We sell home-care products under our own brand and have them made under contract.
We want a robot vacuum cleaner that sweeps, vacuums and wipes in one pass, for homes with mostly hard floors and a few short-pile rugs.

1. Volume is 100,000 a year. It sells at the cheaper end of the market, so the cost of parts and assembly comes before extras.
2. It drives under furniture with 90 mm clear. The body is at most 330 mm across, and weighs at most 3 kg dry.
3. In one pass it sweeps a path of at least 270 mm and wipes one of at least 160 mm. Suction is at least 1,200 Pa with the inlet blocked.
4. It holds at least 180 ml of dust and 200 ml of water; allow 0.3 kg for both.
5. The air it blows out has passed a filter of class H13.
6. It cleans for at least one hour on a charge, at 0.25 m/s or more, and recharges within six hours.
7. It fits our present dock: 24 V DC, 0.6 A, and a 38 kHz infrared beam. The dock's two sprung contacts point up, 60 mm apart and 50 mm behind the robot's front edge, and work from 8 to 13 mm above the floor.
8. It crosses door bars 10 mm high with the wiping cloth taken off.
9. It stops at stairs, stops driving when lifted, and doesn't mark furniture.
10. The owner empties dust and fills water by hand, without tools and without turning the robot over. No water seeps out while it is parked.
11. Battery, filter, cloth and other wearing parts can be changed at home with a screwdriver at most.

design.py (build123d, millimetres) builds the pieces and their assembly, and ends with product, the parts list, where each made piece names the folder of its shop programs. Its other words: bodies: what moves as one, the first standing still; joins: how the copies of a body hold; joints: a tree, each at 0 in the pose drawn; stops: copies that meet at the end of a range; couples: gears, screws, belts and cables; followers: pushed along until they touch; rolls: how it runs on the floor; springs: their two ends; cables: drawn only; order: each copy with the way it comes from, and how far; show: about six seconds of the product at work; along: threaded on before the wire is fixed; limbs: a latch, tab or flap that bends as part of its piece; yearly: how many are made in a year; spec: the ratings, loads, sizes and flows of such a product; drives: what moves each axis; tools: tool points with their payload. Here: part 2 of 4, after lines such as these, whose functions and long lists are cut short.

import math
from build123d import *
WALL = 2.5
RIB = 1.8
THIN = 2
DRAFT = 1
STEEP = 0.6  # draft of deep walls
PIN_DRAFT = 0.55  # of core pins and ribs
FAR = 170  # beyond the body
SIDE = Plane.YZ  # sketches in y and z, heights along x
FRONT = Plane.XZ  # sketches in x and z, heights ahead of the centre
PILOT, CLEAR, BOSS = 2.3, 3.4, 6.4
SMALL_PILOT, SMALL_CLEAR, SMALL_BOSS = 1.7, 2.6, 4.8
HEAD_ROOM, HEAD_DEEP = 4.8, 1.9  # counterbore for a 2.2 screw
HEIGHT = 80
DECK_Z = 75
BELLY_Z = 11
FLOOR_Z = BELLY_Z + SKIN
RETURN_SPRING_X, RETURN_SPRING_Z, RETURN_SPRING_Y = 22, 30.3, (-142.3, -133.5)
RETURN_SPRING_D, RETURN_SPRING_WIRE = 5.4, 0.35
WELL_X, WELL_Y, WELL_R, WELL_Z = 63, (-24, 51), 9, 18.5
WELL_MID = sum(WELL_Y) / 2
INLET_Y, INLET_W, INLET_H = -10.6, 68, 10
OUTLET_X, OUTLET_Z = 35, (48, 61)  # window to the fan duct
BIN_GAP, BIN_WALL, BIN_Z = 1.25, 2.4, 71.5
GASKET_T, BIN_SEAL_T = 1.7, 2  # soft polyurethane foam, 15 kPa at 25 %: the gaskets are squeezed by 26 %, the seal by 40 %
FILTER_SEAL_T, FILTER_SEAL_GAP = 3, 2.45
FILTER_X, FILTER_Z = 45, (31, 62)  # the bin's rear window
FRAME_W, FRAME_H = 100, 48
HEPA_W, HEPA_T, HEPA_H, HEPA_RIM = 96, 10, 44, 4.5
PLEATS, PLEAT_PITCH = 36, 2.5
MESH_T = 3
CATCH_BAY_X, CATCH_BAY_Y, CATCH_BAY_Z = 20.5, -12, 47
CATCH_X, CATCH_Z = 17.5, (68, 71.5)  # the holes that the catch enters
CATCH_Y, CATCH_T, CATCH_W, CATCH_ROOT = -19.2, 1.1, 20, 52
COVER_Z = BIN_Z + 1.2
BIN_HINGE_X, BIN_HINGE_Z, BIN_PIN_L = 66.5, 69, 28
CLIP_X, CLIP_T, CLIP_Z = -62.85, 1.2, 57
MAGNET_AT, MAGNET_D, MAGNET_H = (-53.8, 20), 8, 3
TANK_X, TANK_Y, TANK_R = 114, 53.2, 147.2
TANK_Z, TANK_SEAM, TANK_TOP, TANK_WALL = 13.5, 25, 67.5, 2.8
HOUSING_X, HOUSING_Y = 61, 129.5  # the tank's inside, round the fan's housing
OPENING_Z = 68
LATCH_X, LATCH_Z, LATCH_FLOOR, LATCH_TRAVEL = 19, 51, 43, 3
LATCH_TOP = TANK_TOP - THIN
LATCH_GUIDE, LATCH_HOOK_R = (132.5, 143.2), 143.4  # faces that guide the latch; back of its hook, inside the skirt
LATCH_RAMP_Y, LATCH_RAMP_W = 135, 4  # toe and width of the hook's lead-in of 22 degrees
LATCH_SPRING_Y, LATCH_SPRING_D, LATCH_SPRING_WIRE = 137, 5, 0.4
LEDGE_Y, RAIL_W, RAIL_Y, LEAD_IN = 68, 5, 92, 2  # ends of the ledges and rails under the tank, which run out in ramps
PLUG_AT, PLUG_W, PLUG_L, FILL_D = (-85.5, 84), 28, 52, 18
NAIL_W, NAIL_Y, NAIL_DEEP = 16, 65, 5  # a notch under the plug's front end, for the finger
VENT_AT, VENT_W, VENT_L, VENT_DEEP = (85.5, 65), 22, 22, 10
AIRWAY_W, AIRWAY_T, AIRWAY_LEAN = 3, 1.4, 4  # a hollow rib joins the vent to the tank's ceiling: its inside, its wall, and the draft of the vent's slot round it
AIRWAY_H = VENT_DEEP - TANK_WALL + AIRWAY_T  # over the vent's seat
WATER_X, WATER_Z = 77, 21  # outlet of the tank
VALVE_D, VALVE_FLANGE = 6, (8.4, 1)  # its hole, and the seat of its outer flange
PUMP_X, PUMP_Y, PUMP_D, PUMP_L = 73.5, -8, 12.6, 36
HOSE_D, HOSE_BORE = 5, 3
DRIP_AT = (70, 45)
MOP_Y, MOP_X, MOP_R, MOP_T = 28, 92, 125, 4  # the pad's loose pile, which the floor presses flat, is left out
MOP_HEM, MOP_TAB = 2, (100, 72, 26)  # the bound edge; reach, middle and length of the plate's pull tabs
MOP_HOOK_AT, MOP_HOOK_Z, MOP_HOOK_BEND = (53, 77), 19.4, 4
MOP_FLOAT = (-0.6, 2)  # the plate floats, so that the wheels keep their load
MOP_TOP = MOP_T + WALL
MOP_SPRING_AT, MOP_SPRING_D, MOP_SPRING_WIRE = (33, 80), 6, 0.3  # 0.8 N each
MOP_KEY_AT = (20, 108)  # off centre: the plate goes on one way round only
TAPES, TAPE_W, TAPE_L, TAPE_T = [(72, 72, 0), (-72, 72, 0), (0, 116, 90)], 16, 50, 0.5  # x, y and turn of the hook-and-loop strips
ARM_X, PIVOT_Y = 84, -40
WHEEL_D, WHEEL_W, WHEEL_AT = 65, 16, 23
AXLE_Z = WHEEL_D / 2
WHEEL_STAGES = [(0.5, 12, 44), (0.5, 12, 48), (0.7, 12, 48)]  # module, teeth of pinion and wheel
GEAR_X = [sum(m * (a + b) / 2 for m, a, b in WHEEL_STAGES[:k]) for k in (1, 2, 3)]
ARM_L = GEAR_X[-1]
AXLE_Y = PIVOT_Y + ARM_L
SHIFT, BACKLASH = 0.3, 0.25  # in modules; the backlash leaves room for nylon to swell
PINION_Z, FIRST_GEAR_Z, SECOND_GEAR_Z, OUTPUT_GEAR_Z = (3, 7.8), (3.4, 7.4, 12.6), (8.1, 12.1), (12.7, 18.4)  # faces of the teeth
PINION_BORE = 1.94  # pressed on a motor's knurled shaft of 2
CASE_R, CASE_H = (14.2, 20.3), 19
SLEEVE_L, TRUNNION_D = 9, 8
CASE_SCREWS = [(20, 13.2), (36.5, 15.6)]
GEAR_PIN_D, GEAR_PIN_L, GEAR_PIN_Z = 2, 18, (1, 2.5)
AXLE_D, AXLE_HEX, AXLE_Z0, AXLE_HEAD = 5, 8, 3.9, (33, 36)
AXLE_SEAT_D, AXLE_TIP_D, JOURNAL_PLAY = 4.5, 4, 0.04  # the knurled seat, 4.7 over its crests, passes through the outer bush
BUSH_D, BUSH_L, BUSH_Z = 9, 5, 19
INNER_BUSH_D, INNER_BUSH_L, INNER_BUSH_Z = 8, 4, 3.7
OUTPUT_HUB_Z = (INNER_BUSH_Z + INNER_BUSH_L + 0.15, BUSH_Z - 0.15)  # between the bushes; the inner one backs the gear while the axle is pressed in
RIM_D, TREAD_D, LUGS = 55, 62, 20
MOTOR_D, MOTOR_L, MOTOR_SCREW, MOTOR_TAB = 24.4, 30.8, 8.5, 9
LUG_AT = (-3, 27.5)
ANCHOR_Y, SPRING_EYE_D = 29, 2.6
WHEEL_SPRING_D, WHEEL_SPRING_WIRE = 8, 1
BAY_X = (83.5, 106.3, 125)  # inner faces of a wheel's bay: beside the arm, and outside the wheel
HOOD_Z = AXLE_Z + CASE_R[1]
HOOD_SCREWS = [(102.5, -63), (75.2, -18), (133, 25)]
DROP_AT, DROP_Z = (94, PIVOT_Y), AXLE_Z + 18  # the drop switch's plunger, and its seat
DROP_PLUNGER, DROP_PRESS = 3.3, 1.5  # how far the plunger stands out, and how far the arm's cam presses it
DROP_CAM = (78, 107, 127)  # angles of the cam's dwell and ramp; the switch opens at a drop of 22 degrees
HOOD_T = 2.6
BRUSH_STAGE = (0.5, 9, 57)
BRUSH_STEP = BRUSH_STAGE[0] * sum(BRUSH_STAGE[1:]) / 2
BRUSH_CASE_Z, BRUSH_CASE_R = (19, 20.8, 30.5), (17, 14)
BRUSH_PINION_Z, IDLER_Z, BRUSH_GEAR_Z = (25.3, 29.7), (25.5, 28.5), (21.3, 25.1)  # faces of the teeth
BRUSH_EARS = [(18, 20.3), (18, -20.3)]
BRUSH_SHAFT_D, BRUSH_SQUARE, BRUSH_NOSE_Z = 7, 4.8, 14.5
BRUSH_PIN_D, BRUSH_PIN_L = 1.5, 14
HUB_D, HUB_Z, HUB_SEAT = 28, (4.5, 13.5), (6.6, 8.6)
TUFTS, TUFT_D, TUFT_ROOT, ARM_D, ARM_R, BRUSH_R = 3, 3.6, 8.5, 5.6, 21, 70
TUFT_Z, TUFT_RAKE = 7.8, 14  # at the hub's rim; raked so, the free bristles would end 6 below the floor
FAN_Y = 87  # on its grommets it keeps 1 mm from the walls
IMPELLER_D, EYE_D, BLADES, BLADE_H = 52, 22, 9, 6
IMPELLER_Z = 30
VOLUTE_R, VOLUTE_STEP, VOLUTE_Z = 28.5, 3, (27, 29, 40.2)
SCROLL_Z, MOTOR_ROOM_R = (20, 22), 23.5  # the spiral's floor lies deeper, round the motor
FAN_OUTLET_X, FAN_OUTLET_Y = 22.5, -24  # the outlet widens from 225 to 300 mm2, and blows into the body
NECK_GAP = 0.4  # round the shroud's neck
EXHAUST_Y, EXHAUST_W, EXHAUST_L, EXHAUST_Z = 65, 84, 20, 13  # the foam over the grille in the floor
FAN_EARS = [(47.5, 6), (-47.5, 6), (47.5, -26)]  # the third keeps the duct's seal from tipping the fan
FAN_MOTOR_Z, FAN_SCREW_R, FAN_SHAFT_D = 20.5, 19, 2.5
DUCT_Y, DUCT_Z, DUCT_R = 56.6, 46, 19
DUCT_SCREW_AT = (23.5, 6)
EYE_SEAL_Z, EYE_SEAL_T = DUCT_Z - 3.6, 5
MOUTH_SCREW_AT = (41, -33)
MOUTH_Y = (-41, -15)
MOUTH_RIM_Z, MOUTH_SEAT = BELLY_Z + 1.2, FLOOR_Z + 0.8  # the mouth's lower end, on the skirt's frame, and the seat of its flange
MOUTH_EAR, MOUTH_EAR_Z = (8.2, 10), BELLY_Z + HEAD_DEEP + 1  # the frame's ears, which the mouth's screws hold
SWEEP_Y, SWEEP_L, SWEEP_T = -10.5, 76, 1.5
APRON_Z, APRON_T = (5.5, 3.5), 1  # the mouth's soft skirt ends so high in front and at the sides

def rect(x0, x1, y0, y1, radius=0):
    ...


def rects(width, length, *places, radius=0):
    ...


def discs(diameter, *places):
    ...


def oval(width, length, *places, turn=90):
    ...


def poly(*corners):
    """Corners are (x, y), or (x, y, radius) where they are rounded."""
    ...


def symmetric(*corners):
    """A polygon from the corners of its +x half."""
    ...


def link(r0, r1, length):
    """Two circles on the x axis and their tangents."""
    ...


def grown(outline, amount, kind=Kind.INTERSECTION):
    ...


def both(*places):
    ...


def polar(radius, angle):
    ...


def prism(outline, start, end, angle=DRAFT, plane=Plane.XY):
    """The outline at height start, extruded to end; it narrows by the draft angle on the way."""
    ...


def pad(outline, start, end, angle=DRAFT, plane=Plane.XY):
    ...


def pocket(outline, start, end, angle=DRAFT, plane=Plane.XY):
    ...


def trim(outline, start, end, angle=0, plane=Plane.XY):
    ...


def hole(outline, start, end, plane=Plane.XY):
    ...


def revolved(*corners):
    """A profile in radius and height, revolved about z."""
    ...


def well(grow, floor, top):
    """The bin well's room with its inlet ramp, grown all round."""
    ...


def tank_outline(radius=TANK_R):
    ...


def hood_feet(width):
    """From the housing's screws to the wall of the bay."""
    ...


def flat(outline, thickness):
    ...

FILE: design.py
def make_mouth_frame():
    """It carries the skirt. Two screws free it from below; the mouth stays, pressed on the floor by its seal."""
    half, toe, heel = INLET_W / 2 + WALL, MOUTH_Y[0] + 0.3, MOUTH_Y[1] - 0.3
    x, y = MOUTH_SCREW_AT
    width, length = MOUTH_EAR
    ears = rect(-x - width / 2, x + width / 2, y - length / 2, y + length / 2)
    with BuildPart() as frame:
        pad(rect(-half, half, toe, heel) + ears - rect(-INLET_W / 2, INLET_W / 2, toe + 4.6, heel - 2.1), BELLY_Z, MOUTH_RIM_Z, 0)
        pad(rects(width, length, *both(MOUTH_SCREW_AT)), MOUTH_RIM_Z, MOUTH_EAR_Z)
        hole(discs(SMALL_CLEAR, *both(MOUTH_SCREW_AT)), BELLY_Z, MOUTH_EAR_Z)
        hole(discs(HEAD_ROOM, *both(MOUTH_SCREW_AT)), BELLY_Z, BELLY_Z + HEAD_DEEP)
    return frame.part


def make_mouth_seal():
    return flat(rects(INLET_W + 6.5, INLET_H + 6.5, radius=5) - rects(INLET_W, INLET_H, radius=3), 3)


def sweep_section():
    """Pressed in from below: a flange under the belly, and a barb above the floor."""
    return symmetric((SWEEP_T / 2, 1), (SWEEP_T / 2, BELLY_Z - 0.8), (2, BELLY_Z - 0.8), (2, BELLY_Z), (SWEEP_T / 2, BELLY_Z),
                     (SWEEP_T / 2, FLOOR_Z + 0.1), (SWEEP_T / 2 + 0.4, FLOOR_Z + 0.1), (SWEEP_T / 2 - 0.15, FLOOR_Z + 1.7))


def make_mouth_lip():
    with BuildPart() as lip:
        pad(sweep_section(), -SWEEP_L / 2, SWEEP_L / 2, 0, SIDE)
    return lip.part


def make_mouth_skirt():
    """Three soft blades on a flange: they keep the air close to the floor, and fold over a sill."""
    half, toe, heel, under = INLET_W / 2 + WALL - 0.2, MOUTH_Y[0] + 0.5, MOUTH_Y[1] - 0.5, BELLY_Z - APRON_T
    with BuildPart() as blades:
        pad(rects(APRON_T + 0.2, heel - toe - 2.4, *both((half - APRON_T / 2 - 0.1, (heel + toe) / 2 + 1.2))), under, APRON_Z[1])
        trim(poly((toe, under), (toe, under - 1), (toe + 10, APRON_Z[1]), (heel + 1, APRON_Z[1]), (heel + 1, under)), -FAR, FAR, plane=SIDE)
    with BuildPart() as skirt:
        pad(rect(-half, half, toe, heel) - rect(-INLET_W / 2 - 0.1, INLET_W / 2 + 0.1, toe + 3, 0), under, BELLY_Z, 0)
        pad(rect(-half, half, toe, toe + APRON_T + 0.2), under, APRON_Z[0])
        add(blades.part)
    return skirt.part


def make_inlet_gasket():
    return flat(rects(INLET_W + 9, INLET_H + 8, radius=6) - rects(INLET_W, INLET_H, radius=3), GASKET_T)


# Dust bin

BIN_X, BIN_FRONT, BIN_REAR = WELL_X - BIN_GAP, WELL_Y[0] + BIN_GAP, WELL_Y[1] - BIN_GAP
BIN_FLOOR = WELL_Z + BIN_WALL
HEPA_Y = BIN_REAR - BIN_WALL - FILTER_SEAL_GAP - HEPA_T  # its front face
MESH_Y = HEPA_Y - MESH_T


def bin_outline():
    return rect(-BIN_X, BIN_X, BIN_FRONT, BIN_REAR, WELL_R - BIN_GAP) - rect(-CATCH_BAY_X, CATCH_BAY_X, -40, CATCH_BAY_Y, 2)


def catch_room():
    return prism(rect(-CATCH_BAY_X, CATCH_BAY_X, -30, CATCH_BAY_Y, 2), BIN_Z, CATCH_ROOT, STEEP)


def make_bin():
    outer = well(-BIN_GAP, WELL_Z, BIN_Z)
    with BuildPart() as catch_bay:
        pad(symmetric((CATCH_BAY_X + THIN, BIN_FRONT + 1), (CATCH_BAY_X + THIN, CATCH_BAY_Y + THIN, 4)), CATCH_BAY_Z - 3, BIN_Z, STEEP)
        trim(poly((-30, CATCH_BAY_Z - 2.4), (0, CATCH_BAY_Z - 1.8), (0, HEIGHT), (-30, HEIGHT)), -FAR, FAR, plane=SIDE)
    with BuildPart() as box:
        add(outer)
        add(well(-BIN_GAP - BIN_WALL, BIN_FLOOR, BIN_Z), mode=Mode.SUBTRACT)
        # Bay of the catch, with a slot for its foot
        add(catch_bay.part)
        add(catch_room(), mode=Mode.SUBTRACT)
        pocket(rect(-CATCH_BAY_X + 0.3, CATCH_BAY_X - 0.3, CATCH_Y + 2.6, CATCH_BAY_Y - 0.3, 1.8), CATCH_ROOT, CATCH_BAY_Z, STEEP)
        hole(rects(CATCH_W + 0.2, 2.1, (0, CATCH_Y)), CATCH_BAY_Z, CATCH_ROOT)
        pad(rect(-1, 1, CATCH_Y + 2.4, CATCH_BAY_Y + 1), CATCH_BAY_Z, BIN_Z, PIN_DRAFT)  # keeps the finger from overbending the catch
        pad(rects(2.6, 2.2, *both((49, WELL_Y[0] + 1.3))), BIN_Z, 24, STEEP)  # these ribs hold the outlet on its gasket
        # Guides of the filters, seat of the magnet
        side, front, back = FRAME_W / 2 + 0.15, MESH_Y + 0.3, HEPA_Y + HEPA_T - 1.8
        for way in (1, -1):
            guide = [(side - 1.7, BIN_REAR - 1), (side + 0.4, BIN_REAR - 1), (side + 2.1, back), (side + 2.1, front - 2.1), (side - 2.6, front - 2.1), (side - 2.6, front),
                     (side, front), (side, back), (side - 1.7, back)]
            pad(poly(*[(way * x, y) for x, y in guide]), BIN_FLOOR, BIN_FLOOR + FRAME_H - 4, STEEP)
        pad(discs(MAGNET_D + 3, MAGNET_AT) - discs(MAGNET_D + 0.15, MAGNET_AT), BIN_FLOOR, BIN_FLOOR + 2, 0)
        # Inlet and outlet
        pocket(rects(INLET_W + 0.2, 7.8, (0, INLET_Y + 1.4), radius=3), 25, 40, STEEP)
        hole(rect(-FILTER_X, FILTER_X, *FILTER_Z, 3), -BIN_REAR - 1, -BIN_REAR + 4, FRONT)
        # Knuckles of the hinge, nib for the clip, finger tab
        pad(rects(9, 4, (BIN_HINGE_X - 2, WELL_MID - 12), (BIN_HINGE_X - 2, WELL_MID + 12)), BIN_Z, BIN_HINGE_Z - 2.4)
        hole(discs(GEAR_PIN_D - 0.04, (BIN_HINGE_X, BIN_HINGE_Z)), -40, 10, FRONT)
        pad(rect(BIN_X - 1, BIN_HINGE_X - 3.3, WELL_MID - 1, WELL_MID + 1), BIN_Z, BIN_HINGE_Z - 3.9)  # stop of the open cover
        pad(poly((-BIN_X + 1, CLIP_Z), (CLIP_X + 0.2, CLIP_Z), (CLIP_X + 0.2, CLIP_Z + 0.5), (-BIN_X + 1, CLIP_Z + 3)), -WELL_MID - 6, -WELL_MID + 6, 0, FRONT)
        pad(rect(-16.5, 16.5, BIN_REAR - 1.8, BIN_REAR + 8, 0.8), BIN_Z, BIN_Z - 1.7, 0)
    return box.part


def clip_window():
    return rect(CLIP_X, CLIP_X + 1.6, WELL_MID - 6.3, WELL_MID + 6.3)


def make_bin_cover():
    with BuildPart() as cover:
        pad(bin_outline() + rect(0, BIN_HINGE_X + 4.3, WELL_MID - 9.7, WELL_MID + 9.7) + rect(CLIP_X - CLIP_T, 0, WELL_MID - 13, WELL_MID + 13), COVER_Z, COVER_Z + THIN, 0)
        pad(grown(bin_outline(), -3.8) - grown(bin_outline(), -5.4), COVER_Z, COVER_Z - 2, 10)  # holds the seal, and tapers to find the bin
        pad(rect(-HEPA_W / 2, HEPA_W / 2, HEPA_Y - 0.8, HEPA_Y + 0.7), COVER_Z, BIN_FLOOR + FRAME_H + 0.2)  # holds the filter down
        face, foot = MESH_Y + 0.45, BIN_FLOOR + FRAME_H - 2.6
        for x in (35, -35):  # lugs press it on its seal
            pad(poly((face, COVER_Z), (face - 0.05, foot + 1.5), (face - 0.9, foot), (face - 2, foot), (face - 2.1, COVER_Z)), x - 4, x + 4, 0, SIDE)
        pad(rects(4.4, 19.4, (BIN_HINGE_X, WELL_MID)) + rect(BIN_HINGE_X, BIN_HINGE_X + 4.3, WELL_MID - 1, WELL_MID + 1), COVER_Z, BIN_HINGE_Z - 2.2)
        hole(discs(GEAR_PIN_D + 0.2, (BIN_HINGE_X, BIN_HINGE_Z)), -40, 10, FRONT)
        # Clip, with its hook under a window and a grip for the finger
        pad(poly((CLIP_X, COVER_Z), (CLIP_X - 0.14, CLIP_Z - 2.2), (CLIP_X - CLIP_T - 0.14, CLIP_Z - 2.2), (CLIP_X - CLIP_T, COVER_Z)), -WELL_MID - 13, -WELL_MID + 13, 0, FRONT)
        pad(poly((CLIP_X - 0.5, CLIP_Z - 0.1), (CLIP_X + 1, CLIP_Z - 0.1), (CLIP_X + 1, CLIP_Z - 0.6), (CLIP_X - 0.5, CLIP_Z - 2.2)), -WELL_MID - 6, -WELL_MID + 6, 0, FRONT)
        pad(rect(CLIP_X - 5, CLIP_X - 1, WELL_MID - 12, WELL_MID + 12), CLIP_Z - 2.2, CLIP_Z - 0.8, 0)
        hole(clip_window(), COVER_Z, COVER_Z + THIN)
    return cover.part


def make_bin_seal():
    return flat(grown(bin_outline(), -0.1) - grown(bin_outline(), -3.6), BIN_SEAL_T)


def make_bin_catch():
    """A leaf; the finger bends it back, and its teeth leave the holes of the well."""
    bar, tip = CATCH_Y - 2, WELL_Y[0] - 1
    head = rect(-CATCH_X - 2, CATCH_X + 2, CATCH_Z[0] - 1, CATCH_Z[1], 1) + rect(-11.5, 11.5, CATCH_Z[0], DECK_Z - 0.5, 1.5)
    with BuildPart() as pawls:
        pad(poly((bar, CATCH_Z[0] - 0.6), (tip, CATCH_Z[1] - 1.3), (tip, CATCH_Z[1] - 0.55), (bar, CATCH_Z[1] - 0.05)), -FAR, FAR, 0, SIDE)
        trim(rects(3, 10, *both((CATCH_X, CATCH_Z[0]))), -bar, -tip, DRAFT, FRONT)
    with BuildPart() as catch:
        pad(rect(-CATCH_W / 2, CATCH_W / 2, CATCH_BAY_Z, CATCH_ROOT), -CATCH_Y - 1, -CATCH_Y + 1, 0, FRONT)
        pad(rect(-CATCH_W / 2, CATCH_W / 2, CATCH_ROOT, CATCH_Z[0]), -CATCH_Y - CATCH_T / 2, -CATCH_Y + CATCH_T / 2, 0, FRONT)
        pad(head, -CATCH_Y, -CATCH_Y - CATCH_T / 2, 0, FRONT)
        pad(head, -CATCH_Y, -bar, DRAFT, FRONT)
        pad(rect(-11, 11, DECK_Z - 2.2, DECK_Z - 0.7), -bar, -bar + 2, DRAFT, FRONT)  # grip
        add(pawls.part)
    return catch.part


def make_bin_flap():
    return flat(rects(INLET_W + 6, INLET_H + 7, radius=2), 0.5)


def make_outlet_gasket():
    width, height = 2 * FILTER_X, FILTER_Z[1] - FILTER_Z[0]
    return flat(rects(width + 7, height + 7, radius=5) - rects(width, height, radius=3), GASKET_T)


def make_filter_seal():
    return flat(rects(HEPA_W, HEPA_H, radius=1) - rects(HEPA_W - 2 * HEPA_RIM, HEPA_H - 2 * HEPA_RIM, radius=1), FILTER_SEAL_T)


def make_mesh_frame():
    """The mesh covers its front, and its rim grips the HEPA element."""
    seat = MESH_T - 0.5
    with BuildPart() as frame:
        pad(rects(FRAME_W, FRAME_H, radius=1), 0, seat + HEPA_T - 2, STEEP)
        pocket(rects(HEPA_W + 0.08, HEPA_H + 0.08), seat + HEPA_T - 2, seat, STEEP)
        pad(rect(-20, 20, -FRAME_H / 2 + 0.8, -FRAME_H / 2 + 2.6), 0, -7)  # grip
        hole(rects(21, FRAME_H - 10, *both((11.7, 0), (35.1, 0)), radius=2), 0, seat)
    return frame.part


def make_filter_mesh():
    return flat(rects(HEPA_W - 2, HEPA_H, radius=1), 0.5)


def make_hepa_filter():
    pleats = [(k * PLEAT_PITCH / 2, 1 if k % 2 else HEPA_T - 1.6) for k in range(-PLEATS, PLEATS + 1)]
    with BuildPart() as element:
        pad(rects(HEPA_W, HEPA_H) - rects(HEPA_W - 2 * HEPA_RIM, HEPA_H - 2 * HEPA_RIM), 0, HEPA_T, 0)
        pad(poly(*pleats, *[(x, z + 1.4) for x, z in pleats[::-1]]), 2 - HEPA_H / 2, HEPA_H / 2 - 2, 0, FRONT)
    return element.part


# Water tank and mop

def tank_seam(inset=0):
    return grown(tank_outline(TANK_R + 0.3), -0.3 - inset)


def airway(grow, end):
    """Plan of the hollow rib, from the middle of the vent rearward."""
    half = AIRWAY_W / 2 + grow
    return discs(2 * half) + rect(-half, half, 0, end)


def make_tank():
    recess = rect(-LATCH_X, LATCH_X, LATCH_GUIDE[0], FAR)
    notch = rect(PLUG_AT[0] - NAIL_W / 2, PLUG_AT[0] + NAIL_W / 2, 0, NAIL_Y, 4)
    vent = rect(VENT_AT[0] - VENT_W / 2, VENT_AT[0] + VENT_W / 2, 0, VENT_AT[1] + VENT_L / 2)
    with BuildPart() as room:
        pad(tank_seam(TANK_WALL), TANK_SEAM, TANK_TOP - TANK_WALL, STEEP)
        pocket(rect(-LATCH_X - THIN, LATCH_X + THIN, HOUSING_Y - 5, FAR), TANK_TOP, LATCH_FLOOR - THIN, STEEP)
        pocket(grown(vent, THIN) - Pos(*VENT_AT) * airway(0, VENT_L), TANK_TOP, TANK_TOP - VENT_DEEP - THIN)
        pocket(grown(notch, THIN), TANK_TOP, TANK_TOP - NAIL_DEEP - THIN)
    with BuildPart() as tank:
        pad(tank_seam(), TANK_SEAM, TANK_TOP, STEEP)
        add(room.part, mode=Mode.SUBTRACT)
        hole(tank_seam(TANK_WALL / 2), TANK_SEAM, TANK_SEAM + 1.2)  # step of the weld
        # Recess of the latch, with guides and a peg for its spring
        pocket(recess - rects(5, 10, *both((LATCH_X, LATCH_GUIDE[1] + 5))), TANK_TOP, LATCH_FLOOR, STEEP)
        hole(rect(-LATCH_X - 1, LATCH_X + 1, HOUSING_Y - 2, 138.8), LATCH_TOP, TANK_TOP)
        pad(discs(LATCH_SPRING_D - 1.2, (0, LATCH_SPRING_Y)), LATCH_FLOOR, LATCH_Z + 0.8 - LATCH_TRAVEL)
        # Seats of the vent and the fill plug
        rib = Pos(*VENT_AT, TANK_TOP - VENT_DEEP) * prism(airway(AIRWAY_T, VENT_L), AIRWAY_H, 0, -DRAFT)
        add(prism(vent, TANK_TOP, TANK_TOP - VENT_DEEP) - rib, mode=Mode.SUBTRACT)
        hole(discs(2.4, VENT_AT) + discs(FILL_D, PLUG_AT), TANK_TOP - VENT_DEEP - THIN, TANK_TOP)
        hole(oval(PLUG_W + 0.6, PLUG_L + 0.6, PLUG_AT), TANK_TOP - 1.2, TANK_TOP)
        pocket(notch, TANK_TOP, TANK_TOP - NAIL_DEEP)
    return tank.part


def valve_hole(mouth):
    """From a plane ahead of the tank."""
    place, face = (WATER_X, WATER_Z), TANK_Y + 0.3
    return prism(discs(VALVE_D, place), -face, -face - TANK_WALL - 0.4, 0, FRONT) + prism(discs(VALVE_FLANGE[0], place), -mouth, -face - VALVE_FLANGE[1], 0, FRONT)


def make_tank_base():
    def tray(inset):
        with BuildPart() as solid:
            pad(tank_seam(inset), TANK_SEAM, TANK_Z + inset, STEEP)
            add(revolved((0, TANK_Z), (133.5 - 1.6 * inset, TANK_Z), (TANK_R + 1.2 - 1.6 * inset, TANK_SEAM - 0.4), (FAR, TANK_SEAM + 1), (0, TANK_SEAM + 1)), mode=Mode.INTERSECT)
        return solid.part

    with BuildPart() as base:
        add(tray(0))
        pad(tank_seam(TANK_WALL / 2 + 0.05), TANK_SEAM, TANK_SEAM + 1.2, 0)  # tongue of the weld
        hole(tank_seam(TANK_WALL), TANK_SEAM, TANK_SEAM + 1.2)
        add(tray(TANK_WALL), mode=Mode.SUBTRACT)
        add(valve_hole(TANK_Y), mode=Mode.SUBTRACT)
        hole(poly((TANK_Y, TANK_Z), (TANK_Y + 0.4 + LEAD_IN, TANK_Z), (TANK_Y, TANK_Z + 0.4 + LEAD_IN)), -FAR, FAR, SIDE)  # the tips ride up on the ledges
    return base.part

def make_latch_cover():
    with BuildPart() as cover:
        tab = symmetric((25, HOUSING_Y - 7.5, 2), (37.5, HOUSING_Y + 1.5)) - tank_seam(0.3)
        pad(tab + rect(-LATCH_X - 0.9, LATCH_X + 0.9, HOUSING_Y - 1, 138.7), LATCH_TOP, TANK_TOP, 0)
        hole(rect(-LATCH_RAMP_W / 2 - 0.8, LATCH_RAMP_W / 2 + 0.8, LATCH_RAMP_Y - 0.6, FAR, 0.5), LATCH_TOP, TANK_TOP)  # for the hook's lead-in
    return cover.part


LATCH_BACK, LATCH_HOOK_Y, LATCH_HOOK_Z = LATCH_GUIDE[0] + 0.35, 139.1, OPENING_Z + 2.2


def make_tank_latch():
    """Its hook stands behind the top shell's rear edge, and is curved like it; a finger presses it down."""
    shoulder, face = LATCH_GUIDE[1] - 0.35, TANK_R - 1.6
    root, toe, crest = LATCH_TOP - 1, OPENING_Z - 0.8, LATCH_HOOK_R - 1
    with BuildPart() as hook:
        pad(poly((LATCH_HOOK_Y, root), (face, root), (face, LATCH_HOOK_Z), (crest, LATCH_HOOK_Z), (LATCH_HOOK_Y, toe)), -10, 10, 0, SIDE)
        trim(discs(2 * LATCH_HOOK_R), LATCH_Z, HEIGHT)
    with BuildPart() as lead_in:
        pad(rect(-LATCH_RAMP_W / 2, LATCH_RAMP_W / 2, LATCH_Z, HEIGHT), -crest, -LATCH_RAMP_Y, DRAFT, FRONT)
        trim(poly((LATCH_RAMP_Y, root), (crest, root), (crest, LATCH_HOOK_Z), (LATCH_RAMP_Y, toe)), -FAR, FAR, plane=SIDE)
    with BuildPart() as latch:
        pad(rect(-LATCH_X + 0.5, LATCH_X - 0.5, LATCH_Z, LATCH_TOP), -LATCH_BACK, -shoulder, STEEP, FRONT)
        pad(rect(-LATCH_X + 3, LATCH_X - 3, LATCH_Z + 0.15, LATCH_TOP - 0.15), -shoulder, -face, 0, FRONT)
        pocket(rect(-LATCH_X + 4.6, LATCH_X - 4.6, LATCH_Z + 2.6, LATCH_TOP - THIN, 1.5), -face, -LATCH_BACK - THIN, DRAFT, FRONT)
        add([hook.part, lead_in.part])
        hole(oval(LATCH_SPRING_D + 0.5, 20, (0, LATCH_SPRING_Y + 10 - LATCH_SPRING_D / 2 - 0.25)), LATCH_Z, LATCH_Z + 0.8)  # seat of the spring
    return latch.part


def make_fill_plug():
    with BuildPart() as plug:
        pad(oval(PLUG_W, PLUG_L), 0, 1.5, 0)
        add(revolved((FILL_D / 2 - 2, 0), (FILL_D / 2 + 0.3, 0), (FILL_D / 2 + 0.3, -3), (FILL_D / 2 - 0.6, -5), (FILL_D / 2 - 2, -5)))
    return plug.part


def vent_slot():
    return prism(airway(AIRWAY_T + 0.1, VENT_L / 2 + 2), AIRWAY_H, 0, -AIRWAY_LEAN)


def make_tank_vent():
    """Its tongue caps the tank's hollow rib with a fine hole, above the water."""
    top = VENT_DEEP - 0.1
    with BuildPart() as vent:
        pad(rects(VENT_W - 0.6, VENT_L - 0.6, radius=1), 0, top)
        pocket(rect(-VENT_W / 2 + 2.5, VENT_W / 2 - 2.5, -VENT_L, VENT_L / 2 - 2.5), VENT_DEEP, 2)
        add(vent_slot(), mode=Mode.SUBTRACT)
        pad(airway(AIRWAY_T + 0.1, VENT_L / 2 - 1), AIRWAY_H, top)
        hole(discs(1.4), AIRWAY_H, top)
    return vent.part


def make_tank_valve():
    """A grommet: its outer flange takes the probe's push, its barb the pull."""
    shank, flange, seat = VALVE_D / 2 + 0.1, VALVE_FLANGE[0] / 2 - 0.1, VALVE_FLANGE[1] - 0.1
    with BuildPart() as valve:
        add(revolved((2.6, 0), (flange, 0), (flange, seat), (shank, seat), (shank, TANK_WALL), (3.6, TANK_WALL), (3.6, TANK_WALL + 0.5), (2.3, 5.5), (1.65, 5.5), (1.65, 1.4)))
    return valve.part


def make_water_probe():
    with BuildPart() as probe:
        add(revolved((1, -10), (1.45, -10), (1.65, -8), (1.55, -8), (1.55, -3.5), (2.45, -3.5), (2.45, 0), (5.2, 0), (5.2, 0.5), (1.7, 0.5), (1.7, 6.2), (1.2, 8), (1, 8)))
    return probe.part


def make_pump():
    with BuildPart() as pump:
        add(revolved((0, 0), (PUMP_D / 2, 0, 0.8), (PUMP_D / 2, 19), (5.8, 19), (5.8, 20), (PUMP_D / 2, 20), (PUMP_D / 2, PUMP_L, 0.5), (0, PUMP_L)))
        nozzles = both((WATER_X - PUMP_X, 0))
        pad(discs(HOSE_BORE + 0.2, *nozzles), PUMP_L, PUMP_L + 6, 0)
        hole(discs(1.8, *nozzles), PUMP_L - 4, PUMP_L + 6)
        pad(rects(1.5, 0.4, (0, 3.5), (0, -3.5)), 0, -2, 0)  # terminals
    return pump.part


def make_suction_hose():
    with BuildPart() as hose:
        pad(discs(HOSE_D) - discs(HOSE_BORE), 0, TANK_Y - 4.2 - (PUMP_Y + PUMP_L + 0.5), 0)
    return hose.part


def make_drip_hose():
    start, bend = PUMP_Y + PUMP_L + 0.5, 7
    with BuildPart() as hose:
        with BuildLine(Plane.YZ):
            FilletPolyline((start, WATER_Z), (DRIP_AT[1], WATER_Z), (DRIP_AT[1], BELLY_Z), radius=bend)
        with BuildSketch(FRONT.offset(-start)):
            with Locations((0, WATER_Z)):
                Circle(HOSE_D / 2)
                Circle(HOSE_BORE / 2, mode=Mode.SUBTRACT)
        sweep()
    return hose.part


def make_drip_valve():
    """It opens at five times the tank's head, so that nothing seeps while the pump stands."""
    with BuildPart() as valve:
        add(revolved((0.6, -1), (HOSE_D / 2 - 0.3, -1), (HOSE_D / 2, 0), (HOSE_BORE / 2 + 0.1, 0), (HOSE_BORE / 2 + 0.1, 2.2), (HOSE_BORE / 2 - 0.2, 3), (0.6, 3)))
    return valve.part


def mop_outline():
    return symmetric((66, MOP_Y, 6), (78, MOP_Y + 14), (MOP_X, MOP_Y + 26, 12), (MOP_X, FAR)) & discs(2 * MOP_R, (0, 8))


def hook_windows():
    return rects(1.8, 8.6, *both((MOP_HOOK_AT[0] + 2.3, MOP_HOOK_AT[1])))


def tape_outline(grow=0):
    return rects(TAPE_W + 2 * grow, TAPE_L + 2 * grow, radius=2)


TAPE_PLACES = [Pos(x, y) * Rot(Z=turn) for x, y, turn in TAPES]
MOP_BARB_Z = MOP_HOOK_Z - MOP_FLOAT[0]


def make_mop_plate():
    top, stop = MOP_TOP, BELLY_Z - MOP_FLOAT[1]
    x, y = MOP_HOOK_AT
    reach, middle, length = MOP_TAB
    drips = both(*[(12 + 24 * k, DRIP_AT[1]) for k in range(3)])
    tip = MOP_BARB_Z + 3.6
    with BuildPart() as hooks:  # a pull of 18 N takes the mop off; they taper, so that it may tilt on the way
        hook = [(x - 0.45, top), (x + 1.4, top), (x + 1.53, MOP_BARB_Z - 0.05), (x + 2.4, MOP_BARB_Z + 0.6), (x + 2.4, MOP_BARB_Z + 1), (x + 1.1, tip), (x - 0.1, tip)]
        for side in (1, -1):
            pad(poly(*[(side * u, z) for u, z in hook]), -y - 5, -y + 5, 0, FRONT)
        trim(poly((y - 4.2, top), (y + 4.2, top), (y + 3.9, BELLY_Z + 2), (y + 2.2, tip), (y - 2.2, tip), (y - 3.9, BELLY_Z + 2)), -FAR, FAR, plane=SIDE)
    with BuildPart() as plate:
        pad(grown(mop_outline(), -1), MOP_T, top + 1.5)
        pad(rects(2 * reach, length, (0, middle), radius=5), MOP_T, top, 0)  # pull tabs
        pocket(grown(mop_outline(), -2.8), top + 1.5, top)
        # Gutter, which fills to the collars of its six drip holes; it and the ribs are the upper stop
        pad(oval(11.2, 2 * DRIP_AT[0] + 11.2, (0, DRIP_AT[1]), turn=0), top, stop)
        pocket(oval(7.6, 2 * DRIP_AT[0] + 7.6, (0, DRIP_AT[1]), turn=0), stop, top)
        pad(discs(4.8, *drips), top, top + 1, 0)
        hole(discs(2, *drips), MOP_T, top + 1)
        pad(rects(RIB, 34, *both((MOP_KEY_AT[0], 102), (46, 96))), top, stop)
        # Key, pegs that grip the springs, hooks, beds of the hook tape
        pad(rects(RIB, 6, MOP_KEY_AT), top, FLOOR_Z + 1)
        pad(discs(MOP_SPRING_D - 2 * MOP_SPRING_WIRE + 0.2, *both(MOP_SPRING_AT)) - discs(2.6, *both(MOP_SPRING_AT)), top, top + 1.5, 0)
        add(hooks.part)
        hole(hook_windows(), MOP_T, top)
        hole(Sketch([(place * tape_outline(0.5)).face() for place in TAPE_PLACES]), MOP_T, MOP_T + 2 * TAPE_T)
    return plate.part


def make_mop_pad():
    return flat(grown(mop_outline(), -MOP_HEM), MOP_T)


def make_mop_hem():
    return flat(mop_outline() - grown(mop_outline(), -MOP_HEM), MOP_T)


def make_tape():
    return flat(tape_outline(), TAPE_T)


# Gears

def teeth(module, count, pinion, turn=0):
    """Involute teeth of 20 degrees, the pinion shifted out and the wheel in. A pinion has a tooth on +x, a wheel a gap on -x."""
    pressure = math.radians(20)
    shift = SHIFT if pinion else -SHIFT
    pitch = module * count / 2
    base, root = pitch * math.cos(pressure), pitch + module * (shift - 1.25)
    tip = pitch + module * (shift + (0.85 if pinion else 1))
    start = max(base, root)

    def half(radius):
        angle = math.acos(min(base / radius, 1))
        return math.degrees((math.pi / 2 + 2 * shift * math.tan(pressure) - BACKLASH / 2) / count + math.tan(pressure) - pressure - math.tan(angle) + angle)

    flank, step = (start, start + 0.4 * (tip - start), tip), 360 / count
    first = turn + (0 if pinion else 180 + step / 2)
    edges = []
    for middle in (first + k * step for k in range(count)):
        edges += [Edge.make_three_point_arc(*[polar(r, middle - half(r)) for r in flank]),
                  Edge.make_line(polar(tip, middle - half(tip)), polar(tip, middle + half(tip))),
                  Edge.make_three_point_arc(*[polar(r, middle + half(r)) for r in flank[::-1]])]
        left, right = polar(start, middle + half(start)), polar(start, middle + step - half(start))
        if start > root + 0.05:
            foot = [polar(root, middle + half(start)), polar(root, middle + step - half(start))]
            edges += [Edge.make_line(left, foot[0]), Edge.make_line(*foot), Edge.make_line(foot[1], right)]
        else:
            edges.append(Edge.make_line(left, right))
    return Face(Wire(edges))


def cored_wheel(stage, low, high, hub_d):
    """A gear wheel: rim, hub and a web between them."""
    module, _, count = stage
    ring = discs(module * (count - 3.1) - 3) - discs(hub_d)
    deep = (high - low - THIN) / 2
    with BuildPart() as wheel:
        pad(teeth(module, count, False), low, high, 0)
        hole(ring, low, low + deep)
        hole(ring, high - deep, high)
    return wheel.part


def make_motor_pinion():
    with BuildPart() as pinion:
        pad(teeth(*WHEEL_STAGES[0][:2], True), *PINION_Z, 0)
        hole(discs(PINION_BORE), *PINION_Z)
    return pinion.part


def make_first_gear():
    with BuildPart() as gear:
        add(cored_wheel(WHEEL_STAGES[0], *FIRST_GEAR_Z[:2], 8))
        pad(teeth(*WHEEL_STAGES[1][:2], True), *FIRST_GEAR_Z[1:], 0)
        hole(discs(GEAR_PIN_D + 0.1), 0, CASE_H)
    return gear.part


def make_second_gear():
    with BuildPart() as gear:
        add(cored_wheel(WHEEL_STAGES[1], *SECOND_GEAR_Z, 10.6))
        pad(teeth(*WHEEL_STAGES[2][:2], True), SECOND_GEAR_Z[1], CASE_H - 0.2, 0)
        hole(discs(GEAR_PIN_D + 0.1), 0, CASE_H)
    return gear.part


def make_output_gear():
    with BuildPart() as gear:
        add(cored_wheel(WHEEL_STAGES[2], *OUTPUT_GEAR_Z, 11))
        pad(discs(11), OUTPUT_GEAR_Z[0], OUTPUT_HUB_Z[0])
        pad(discs(8), OUTPUT_GEAR_Z[1], OUTPUT_HUB_Z[1], 0)
        hole(discs(AXLE_SEAT_D - 0.08), 0, CASE_H)
    return gear.part


# Wheel modules

def case_screws():
    return [(x, way * y) for x, y in CASE_SCREWS for way in (1, -1)]


def make_left_gearcase():
    outline = link(*CASE_R, ARM_L)
    first, second, axle = [(x, 0) for x in GEAR_X]
    cam_r, (start, dwell, end) = DROP_Z - AXLE_Z - DROP_PLUNGER + DROP_PRESS + 0.1, DROP_CAM
    cam = (discs(2 * cam_r) & poly(polar(13, start), polar(20, start), polar(20, dwell), polar(cam_r, dwell), polar(CASE_R[0] - 0.3, end), polar(13, end), polar(13, dwell)))
    with BuildPart() as case:
        pad(outline, 0, CASE_H, STEEP)
        pocket(grown(outline, -1.9), CASE_H, WALL, STEEP)
        # Sleeve round the motor, on which the arm swings; lug for the spring; cam for the drop switch
        pad(discs(2 * CASE_R[0]) - discs(MOTOR_D + 0.3), 0, -SLEEVE_L, STEEP)
        pad(poly((-7, 11.5), (7, 13.5), (LUG_AT[0] + 3.5, LUG_AT[1]), (LUG_AT[0] - 3.5, LUG_AT[1])) + discs(7, LUG_AT), 0, WALL, 0)
        pad(cam, 0, DROP_AT[0] - ARM_X + 2, STEEP)
        hole(discs(SPRING_EYE_D, LUG_AT) + discs(6.5) + discs(3.2, (0, MOTOR_SCREW), (0, -MOTOR_SCREW)), 0, WALL)
        hole(discs(6, (0, MOTOR_SCREW), (0, -MOTOR_SCREW)), THIN, WALL)
        # Seats of the pins and the bush, bosses for the cover
        pad(discs(5, first), WALL, FIRST_GEAR_Z[0] - 0.2, 0)
        pad(discs(5.4, second), WALL, SECOND_GEAR_Z[0] - 0.2)
        pad(discs(INNER_BUSH_D + 4, axle), WALL, INNER_BUSH_Z + INNER_BUSH_L - 0.6)
        pad(discs(SMALL_BOSS, *case_screws()), WALL, CASE_H, STEEP)
        hole(discs(GEAR_PIN_D - 0.02, first), GEAR_PIN_Z[0], CASE_H)
        hole(discs(GEAR_PIN_D - 0.02, second), GEAR_PIN_Z[1], CASE_H)
        hole(discs(INNER_BUSH_D - 0.06, axle), INNER_BUSH_Z, CASE_H)
        hole(discs(AXLE_TIP_D + 2, axle), WALL, INNER_BUSH_Z)
        pocket(discs(SMALL_PILOT, *case_screws()), CASE_H, CASE_H - 9, PIN_DRAFT)
    return case.part


def make_right_gearcase():
    with BuildPart() as case:
        add(mirror(make_left_gearcase(), Plane.XZ, mode=Mode.PRIVATE))
    return case.part


def make_gearcase_cover():
    outline, top = link(*CASE_R, ARM_L), CASE_H + WALL
    first, second, axle = [(x, 0) for x in GEAR_X]
    shoulder = BAY_X[1] - ARM_X - 0.2
    with BuildPart() as cover:
        pad(grown(outline, -0.2), CASE_H, top, 0)
        pad((grown(outline, -2) - grown(outline, -3.2)) & rect(-FAR, 14, -FAR, FAR), CASE_H, CASE_H - 1.5, 0)  # spigot
        pad(discs(5.4, first), CASE_H, FIRST_GEAR_Z[2] + 0.2)
        pad(discs(TRUNNION_D + 4), top, shoulder, 0)
        pad(discs(TRUNNION_D), shoulder, shoulder + 3, 0)
        pad(discs(BUSH_D + 4, axle), top, BUSH_Z + BUSH_L, 0)
        pocket(discs(TRUNNION_D - 4), shoulder + 3, top - 0.5)
        hole(discs(GEAR_PIN_D + 0.04, first), FIRST_GEAR_Z[2], GEAR_PIN_Z[0] + GEAR_PIN_L + 0.2)
        hole(discs(GEAR_PIN_D + 0.04, second), CASE_H, GEAR_PIN_Z[1] + GEAR_PIN_L + 0.1)
        hole(discs(BUSH_D - 0.06, axle) + discs(SMALL_CLEAR, *case_screws()), CASE_H, top + 4)
        hole(discs(HEAD_ROOM - 0.2, *case_screws()), top - 1.5, top)
    return cover.part


def axle_profile():
    """Radius and height, from the tip to the head: inner journal, lead-in, knurled seat of the output gear, shoulder, outer journal."""
    tip, seat, shank = (AXLE_TIP_D - JOURNAL_PLAY) / 2, AXLE_SEAT_D / 2, (AXLE_D - JOURNAL_PLAY) / 2
    low, high = OUTPUT_HUB_Z
    return [(0, AXLE_Z0), (tip - 0.4, AXLE_Z0), (tip, AXLE_Z0 + 0.4), (tip, low + 0.3), (seat, low + 1), (seat, high), (shank, high), (shank, AXLE_HEAD[0])]


def make_axle():
    with BuildPart() as axle:
        add(revolved(*axle_profile(), (0, AXLE_HEAD[0])))
        with BuildSketch(Plane.XY.offset(AXLE_HEAD[0])):
            RegularPolygon(AXLE_HEX / 2, 6, major_radius=False)
        extrude(amount=AXLE_HEAD[1] - AXLE_HEAD[0])
    return axle.part


def wheel_rim():
    """The outside of the rim; its notched bead keys the tyre."""
    with BuildPart() as rim:
        for way in (1, -1):
            pad(discs(RIM_D), 0, way * WHEEL_W / 2)
        pad(discs(RIM_D + 2) - discs(4, *[polar(RIM_D / 2 + 2.1, k * 36) for k in range(10)]), -1.2, 1.2, 0)
    return rim.part


def make_wheel_hub():
    middle = WHEEL_AT + WHEEL_W / 2
    nose = BUSH_Z + BUSH_L + 0.3 - middle
    spokes = Sketch([(Rot(Z=60 * k) * rect(4.5, RIM_D / 2 - 1.5, -0.75, 0.75)).face() for k in range(6)])
    with BuildPart() as hub:
        add(wheel_rim())
        for way in (1, -1):
            pocket(discs(RIM_D - 4.6), way * WHEEL_W / 2, way * 1.1)
            pad(spokes, 0, way * (WHEEL_W / 2 - 2.5))
        pad(discs(AXLE_D + 5), 0, nose)
        pad(discs(AXLE_HEX + 5.5), 0, WHEEL_W / 2 - 1.5)
        with BuildSketch(Plane.XY.offset(AXLE_HEAD[0] - middle)):
            RegularPolygon(AXLE_HEX / 2 + 0.02, 6, major_radius=False)
        extrude(amount=WHEEL_W, mode=Mode.SUBTRACT)
        pocket(discs(AXLE_HEX + 1.6), WHEEL_W / 2 - 1.5, AXLE_HEAD[1] - middle - 0.2)
        hole(discs(AXLE_D - 0.12), -WHEEL_W, WHEEL_W)
        pocket(discs(AXLE_D + 0.2), nose, -2.8)  # lead-in
    return hub.part


def make_tyre():
    with BuildPart() as tyre:
        for way, first in ((1, 0), (-1, 180 / LUGS)):  # two staggered rows of lugs
            grooves = Sketch([(Rot(Z=first + (k + 0.5) * 360 / LUGS) * rect(TREAD_D / 2, WHEEL_D, -1.8, 1.8)).face() for k in range(LUGS)])
            pad(discs(WHEEL_D) - grooves, 0, way * WHEEL_W / 2)
        add(wheel_rim(), mode=Mode.SUBTRACT)
    return tyre.part


def hood_room(grow):
    inner, middle, outer = BAY_X
    front, rear = PIVOT_Y - CASE_R[0] - 1.2, AXLE_Y + 23
    over_arm = poly((front - 0.3, AXLE_Z - 10), (rear + 0.3, AXLE_Z - 10), (rear - 0.5, HOOD_Z, 14), (-8, HOOD_Z, 40), (front + 0.4, AXLE_Z + 16, 13))
    over_wheel = oval(70, 74, (AXLE_Y - 2, AXLE_Z - 0.7), turn=0)
    halves = []
    for outline, x0, x1 in ((over_arm, inner, middle), (over_wheel, middle - 0.8, outer)):
        with BuildPart() as half:
            pad(rect(x0 - grow, x1 + grow, -FAR, FAR), AXLE_Z, HEIGHT, STEEP)
            trim(grown(outline, grow) if grow else outline, 0, FAR, plane=SIDE)
        halves.append(half.part)
    return halves


def hood_slots():
    """The way through the roof for the spring's lug."""
    return prism(rect(BAY_X[0] + 0.1, ARM_X + WALL + 0.7, PIVOT_Y - 9.5, PIVOT_Y + 15), AXLE_Z + 10, HEIGHT, -STEEP)


def hood_bearings():
    return [prism(discs(2 * CASE_R[0] + 0.3, (PIVOT_Y, AXLE_Z)), BAY_X[0] - 3, BAY_X[0] + 1, 0, SIDE),
            prism(discs(TRUNNION_D + 0.2, (PIVOT_Y, AXLE_Z)), BAY_X[1] - 1, BAY_X[1] + 3, 0, SIDE)]


def make_left_wheel_housing():
    switch_at = (DROP_AT[0], DROP_AT[1] + 1.5)
    with BuildPart() as hood:
        add(hood_room(HOOD_T))
        pad(hood_feet(BOSS + 0.6), AXLE_Z, AXLE_Z + WALL, 0)
        pad(rects(WALL, 7, (ARM_X + WALL / 2, ANCHOR_Y)), AXLE_Z + 10, AXLE_Z + LUG_AT[1] + 3.5, STEEP)  # anchor of the spring
        add(hood_room(0), mode=Mode.SUBTRACT)
        # Seat of the drop switch
        pad(rects(9.2, 17.2, switch_at), DROP_Z + 1, DROP_Z + 4)
        pad(rects(9.2, 17.2, switch_at), DROP_Z + 1, DROP_Z - 1.2, 0)
        pocket(rects(5.55, 13.55, switch_at), DROP_Z + 4, DROP_Z, PIN_DRAFT)
        hole(discs(2.6, DROP_AT), DROP_Z - 3, DROP_Z)
        add([hood_slots(), *hood_bearings()], mode=Mode.SUBTRACT)
        hole(discs(SPRING_EYE_D, (ANCHOR_Y, AXLE_Z + LUG_AT[1])), ARM_X - 1, ARM_X + 4, SIDE)
        hole(discs(CLEAR, *HOOD_SCREWS), AXLE_Z, AXLE_Z + WALL)
    return hood.part


def make_right_wheel_housing():
    with BuildPart() as hood:
        add(mirror(make_left_wheel_housing(), Plane.YZ, mode=Mode.PRIVATE))
    return hood.part


def coil(diameter, wire, length):
    with BuildPart() as spring:
        pad(discs(diameter) - discs(diameter - 2 * wire), 0, length, 0)
    return spring.part


WHEEL_SPRING_Y = (PIVOT_Y + LUG_AT[0] + SPRING_EYE_D / 2, ANCHOR_Y - SPRING_EYE_D / 2)  # where its hooks bear in the eyes
WHEEL_SPRING_L = WHEEL_SPRING_Y[1] - WHEEL_SPRING_Y[0]
RETURN_SPRING_L = RETURN_SPRING_Y[1] - RETURN_SPRING_Y[0]
LATCH_SPRING_L = LATCH_Z + 0.8 - LATCH_FLOOR
MOP_SPRING_L = BELLY_Z - MOP_TOP


def make_wheel_spring():
    return coil(WHEEL_SPRING_D, WHEEL_SPRING_WIRE, WHEEL_SPRING_L)


def make_bumper_spring():
    return coil(RETURN_SPRING_D, RETURN_SPRING_WIRE, RETURN_SPRING_L)


def make_latch_spring():
    return coil(LATCH_SPRING_D, LATCH_SPRING_WIRE, LATCH_SPRING_L)


def make_mop_spring():
    return coil(MOP_SPRING_D, MOP_SPRING_WIRE, MOP_SPRING_L)


# Side brushes

def brush_outline():
    wide, narrow = BRUSH_CASE_R
    return link(wide, wide, BRUSH_STEP) + Pos(BRUSH_STEP, 0) * link(wide, narrow, BRUSH_STEP)


def brush_ears():
    return oval(6.4, 12, *[(x, y - math.copysign(2.8, y)) for x, y in BRUSH_EARS])


def make_brush_case():
    bottom, floor, top = BRUSH_CASE_Z
    with BuildPart() as case:
        pad(brush_outline(), top, bottom)
        pad(brush_ears(), top, top - THIN, 0)
        pad(discs(BRUSH_SHAFT_D + 3.8), bottom, BRUSH_NOSE_Z)
        pad(discs(4.4, (BRUSH_STEP, 0)), bottom, bottom - 2.4)
        pocket(grown(brush_outline(), -1.6), top, floor)
        pocket(discs(BRUSH_SHAFT_D + 0.25), floor, BRUSH_NOSE_Z, 0.5)
        hole(discs(BRUSH_PIN_D - 0.015, (BRUSH_STEP, 0)), top + 1.1 - BRUSH_PIN_L, floor)
        hole(discs(SMALL_CLEAR, *BRUSH_EARS), top - THIN, top)
    return case.part


def make_brush_cover():
    seat, motor = BRUSH_CASE_Z[2], 2 * BRUSH_STEP
    with BuildPart() as cover:
        pad(brush_outline() + brush_ears(), seat, seat + THIN, 0)
        pad(grown(brush_outline(), -1.65) - grown(brush_outline(), -2.75), seat, seat - 1.4, 0)  # spigot
        hole(discs(2.75) + discs(BRUSH_PIN_D + 0.04, (BRUSH_STEP, 0)), seat, seat + 1.1)
        hole(discs(1.7), seat, seat + THIN)  # takes the gate scar on the journal's end
        hole(discs(SMALL_CLEAR, *BRUSH_EARS) + discs(6.1, (motor, 0)) + discs(2.2, (motor, MOTOR_SCREW), (motor, -MOTOR_SCREW)), seat, seat + THIN)
    return cover.part


def make_brush_pinion():
    with BuildPart() as pinion:
        pad(teeth(*BRUSH_STAGE[:2], True), *BRUSH_PINION_Z, 0)
        hole(discs(PINION_BORE), *BRUSH_PINION_Z)
    return pinion.part


def make_brush_idler():
    with BuildPart() as gear:
        add(cored_wheel(BRUSH_STAGE, *IDLER_Z, 6.4))
        pad(teeth(*BRUSH_STAGE[:2], True), IDLER_Z[0], BRUSH_CASE_Z[1] + 0.1, 0)
        pad(discs(4), IDLER_Z[1], BRUSH_CASE_Z[2] - 0.5, 0)
        hole(discs(BRUSH_PIN_D + 0.1), 0, HEIGHT)
    return gear.part


def make_brush_gear():
    with BuildPart() as gear:
        add(cored_wheel(BRUSH_STAGE, *BRUSH_GEAR_Z, 9.4))
        pad(discs(9.4), BRUSH_GEAR_Z[0], BRUSH_CASE_Z[1] + 0.1, 0)
        pad(discs(BRUSH_SHAFT_D), BRUSH_GEAR_Z[0], HUB_Z[1], 0.5)
        pad(discs(2.6), BRUSH_GEAR_Z[1], BRUSH_CASE_Z[2] + 1, 0.5)
        pad(rects(BRUSH_SQUARE, BRUSH_SQUARE, radius=0.6), HUB_Z[1], HUB_SEAT[1], 0.5)
        pocket(discs(SMALL_PILOT), HUB_SEAT[1], BRUSH_GEAR_Z[1] - 1.5, PIN_DRAFT)
    return gear.part


def tuft_z(radius):
    """Height of a tuft's axis, before the floor bends it."""
    return TUFT_Z - (radius - HUB_D / 2) * math.tan(math.radians(TUFT_RAKE))


def raked(outline, start, end):
    """A prism along the first tuft's axis, between two radii."""
    cosine, sine = polar(1, TUFT_RAKE)
    return prism(outline, start / cosine, end / cosine, 0, Plane((0, 0, tuft_z(0)), x_dir=(0, 1, 0), z_dir=(cosine, 0, -sine)))


def make_brush_hub():
    """A dish, whose sloping underside rides over a sill, with three raked arms."""
    low, high = HUB_Z
    rim, boss = HUB_D / 2, BRUSH_SQUARE / 2 + 2.4
    with BuildPart() as arm:
        add(raked(discs(ARM_D), TUFT_ROOT - 1.5, ARM_R + 2))
        add(revolved((0, low), (boss, low), (rim, low - 1), (ARM_R - 0.5, 0), (ARM_R, tuft_z(ARM_R)), (ARM_R - 0.7, high), (0, high)), mode=Mode.INTERSECT)
    with BuildPart() as web:  # under the arm, inside the dish
        add(raked(rect(-ARM_D / 2, ARM_D / 2, -ARM_D, 0), TUFT_ROOT - 1.5, rim + 2))
        add(revolved((0, low + 0.5), (boss, low + 0.5), (rim - 0.8, TUFT_Z + 0.2), (rim - 0.8, high), (0, high)), mode=Mode.INTERSECT)
    with BuildPart() as hub:
        add(revolved((0, low), (boss, low), (rim, TUFT_Z), (rim - 0.1, high), (0, high)))
        add(revolved((boss + 0.1, low + 1.9), (rim - 1.7, TUFT_Z + 1.3), (rim - 1.6, high), (boss, high)), mode=Mode.SUBTRACT)
        with PolarLocations(0, TUFTS):
            add([arm.part, web.part])
            add(raked(discs(TUFT_D), TUFT_ROOT, BRUSH_R), mode=Mode.SUBTRACT)
        pocket(rects(BRUSH_SQUARE + 0.1, BRUSH_SQUARE + 0.1), high, HUB_SEAT[1], 0.5)
        hole(discs(SMALL_CLEAR), low, high)
        hole(discs(HEAD_ROOM), low, HUB_SEAT[0])
    return hub.part


def make_tuft():
    """Nylon bristles, which the floor bends up and fans out."""
    pitch, start = 0.7, ARM_R - 0.2  # in nineteen bundles
    places = [(pitch * (i + j / 2), pitch * j * math.sqrt(3) / 2) for i in range(-2, 3) for j in range(-2, 3) if abs(i + j) <= 2]
    strands = []
    for k, (y, z) in enumerate(places):
        reach = BRUSH_R - 1 - 0.5 * (k % 4)
        path = Edge.make_three_point_arc((start, y, tuft_z(start) + z), (46, 2.6 + 1.8 * y, 2.3 + 0.85 * z), (reach, 10.5 + 2.7 * y, 1.2 + 0.7 * z))
        strands.append(Solid.sweep(Face(Wire.make_circle(0.31, Plane(path @ 0, z_dir=path % 0))), path))
    with BuildPart() as tuft:
        add([raked(discs(TUFT_D), TUFT_ROOT, ARM_R + 0.5), *strands])
    return tuft.part


def make_felt_washer():
    return flat(discs(BRUSH_SHAFT_D + 7) - discs(BRUSH_SHAFT_D), 1)


# Fan and duct

def volute(grow, room=False):
    """A spiral of four quarter circles that widens clockwise, and its outlet: the housing's outline, or the room in it."""
    h = VOLUTE_STEP / 2
    with BuildSketch() as spiral:
        with BuildLine():
            arcs = [CenterArc(centre, VOLUTE_R + grow + k * VOLUTE_STEP, -90 * k, -90) for k, centre in enumerate([(-h, -h), (-h, h), (h, h), (h, -h)])]
            Line(arcs[-1] @ 1, arcs[0] @ 0)
        make_face()
    tongue, mouth = VOLUTE_R - h, VOLUTE_R + 3 * VOLUTE_STEP + h
    if room:
        return spiral.sketch + poly((10, -h), (10, -13), (tongue - grow, -13), (FAN_OUTLET_X, FAN_OUTLET_Y), (FAN_OUTLET_X, FAN_OUTLET_Y - 3), (mouth + grow, FAN_OUTLET_Y - 3), (mouth + grow, -h))
    return spiral.sketch + rect(FAN_OUTLET_X - grow - 6, mouth + grow, FAN_OUTLET_Y, -h)


def fan_screws():
    return [polar(FAN_SCREW_R, 90 + 120 * k) for k in range(3)]


def fan_room():
    return prism(volute(0.2, room=True), VOLUTE_Z[2], SCROLL_Z[1])


def make_fan_housing():
    bottom, floor, top = VOLUTE_Z
    (x, rear), _, (_, front) = FAN_EARS
    with BuildPart() as housing:
        pad(volute(THIN), bottom, top, STEEP)
        pad(volute(THIN), bottom, SCROLL_Z[0], STEEP)
        pad(oval(12, 2 * x + 12, (0, rear), turn=0) + rect(x - 6.6, x + 6, front - 6, rear + 6, 5.9) + rect(x - 8, x, FAN_OUTLET_Y + 1, rear), bottom, floor, 0)  # ears
        add(fan_room(), mode=Mode.SUBTRACT)
        # Dome over the motor, and its bosses
        pad(discs(2 * (MOTOR_ROOM_R + RIB)), SCROLL_Z[1], floor)
        pocket(discs(2 * MOTOR_ROOM_R), SCROLL_Z[0], bottom)
        pad(discs(SMALL_BOSS + 0.4, *fan_screws()), bottom, FAN_MOTOR_Z)
        hole(discs(27.5) + discs(7, *FAN_EARS) + rects(8, 6, *[(x + math.copysign(4, x), y) for x, y in FAN_EARS]), bottom, floor)
        pocket(discs(SMALL_PILOT, *fan_screws()), FAN_MOTOR_Z, bottom, PIN_DRAFT)
    return housing.part


def make_fan_cover():
    seat = VOLUTE_Z[2]
    with BuildPart() as cover:
        pad(volute(THIN - 0.2), seat, seat + THIN, 0)
        pad((volute(0.15) - volute(-1)) & rect(-FAR, FAR, 0, FAR), seat, seat - 1.2, 0)  # tongue of the weld
        pad(discs(SMALL_BOSS, *both(DUCT_SCREW_AT)), seat + THIN, DUCT_Z)
        hole(discs(SMALL_PILOT, *both(DUCT_SCREW_AT)), seat + 0.9, DUCT_Z)
        pad(discs(EYE_D + 16), seat + THIN, EYE_SEAL_Z, 0)  # land of the seal
        hole(discs(EYE_D + 2.6 + 2 * NECK_GAP), seat, EYE_SEAL_Z)
    return cover.part

def blades(thickness):
    """Curved backward for a clockwise run."""
    with BuildSketch() as blade:
        with BuildLine():
            ThreePointArc(polar(EYE_D / 2 + 2.2, 0), polar(19, 37), polar(IMPELLER_D / 2 - 1.7, 59))
            offset(amount=thickness / 2, side=Side.BOTH, closed=True)
        make_face()
    return Sketch([(Rot(Z=k * 360 / BLADES) * blade.sketch).face() for k in range(BLADES)])


def make_impeller():
    plate, tip = IMPELLER_Z + 1.5, IMPELLER_D / 2
    with BuildPart() as impeller:
        add(revolved((0, IMPELLER_Z), (tip, IMPELLER_Z), (tip, plate), (3.4, plate, 1.5), (2.6, plate + 4.5), (0, plate + 4.5)))
        pad(blades(1.3), plate, plate + BLADE_H)
        hole(discs(FAN_SHAFT_D - 0.04), IMPELLER_Z, HEIGHT)
    return impeller.part


def make_impeller_shroud():
    seat, eye, groove = IMPELLER_Z + 1.5 + BLADE_H, EYE_D / 2, 0.4
    with BuildPart() as shroud:
        add(revolved((eye + 0.1, seat - groove, 0.8), (IMPELLER_D / 2, seat - groove), (IMPELLER_D / 2, seat + 1.2), (eye + 1.3, seat + 1.2), (eye + 1.2, seat + 4.5), (eye, seat + 4.5)))
        hole(blades(1.25), seat - groove, seat)  # the blades are welded in these grooves
    return shroud.part


DUCT_FRONT = DUCT_Y - FAN_Y  # the duct's front face, from the fan's axis


def duct_outline(inset):
    side = OUTLET_X + THIN - inset
    return discs(2 * (DUCT_R - inset)) + symmetric((side, DUCT_FRONT - inset), (side - 0.2, DUCT_FRONT + 6), polar(DUCT_R - inset, 35))


def duct_room():
    with BuildPart() as room:
        pad(rect(-FAR, FAR, *OUTLET_Z), -DUCT_FRONT, -DUCT_R, STEEP, FRONT)
        trim(duct_outline(THIN), 0, HEIGHT)
    return room.part


def make_fan_duct():
    with BuildPart() as duct:
        pad(duct_outline(-0.1), DUCT_Z, OUTLET_Z[1] + THIN, STEEP)
        flange = rect(-OUTLET_X - 5, OUTLET_X + 5, DUCT_FRONT - 1, DUCT_FRONT + THIN)
        pad(flange, DUCT_Z, OUTLET_Z[1] + 4.5, STEEP)
        pad(flange, DUCT_Z, OUTLET_Z[0] - 4.5, 0)
        pad(oval(6.4, 2 * DUCT_SCREW_AT[0] + 6.4, (0, DUCT_SCREW_AT[1]), turn=0), DUCT_Z, DUCT_Z + THIN, 0)
        trim(rect(-FAR, FAR, DUCT_FRONT, FAR), 0, HEIGHT)
        add(duct_room(), mode=Mode.SUBTRACT)
        hole(discs(EYE_D + 2) + discs(SMALL_CLEAR, *both(DUCT_SCREW_AT)), DUCT_Z, OUTLET_Z[0] + 1)
    return duct.part


def make_duct_seal():
    height = OUTLET_Z[1] - OUTLET_Z[0]
    return flat(rects(2 * OUTLET_X + 9, height + 8.5, radius=2) - rects(2 * OUTLET_X, height, radius=2), 4)


def make_inlet_seal():
    return flat(discs(EYE_D + 15) - discs(EYE_D + 5), EYE_SEAL_T)


def make_exhaust_filter():
    return flat(rects(EXHAUST_W, EXHAUST_L, radius=1), 3)
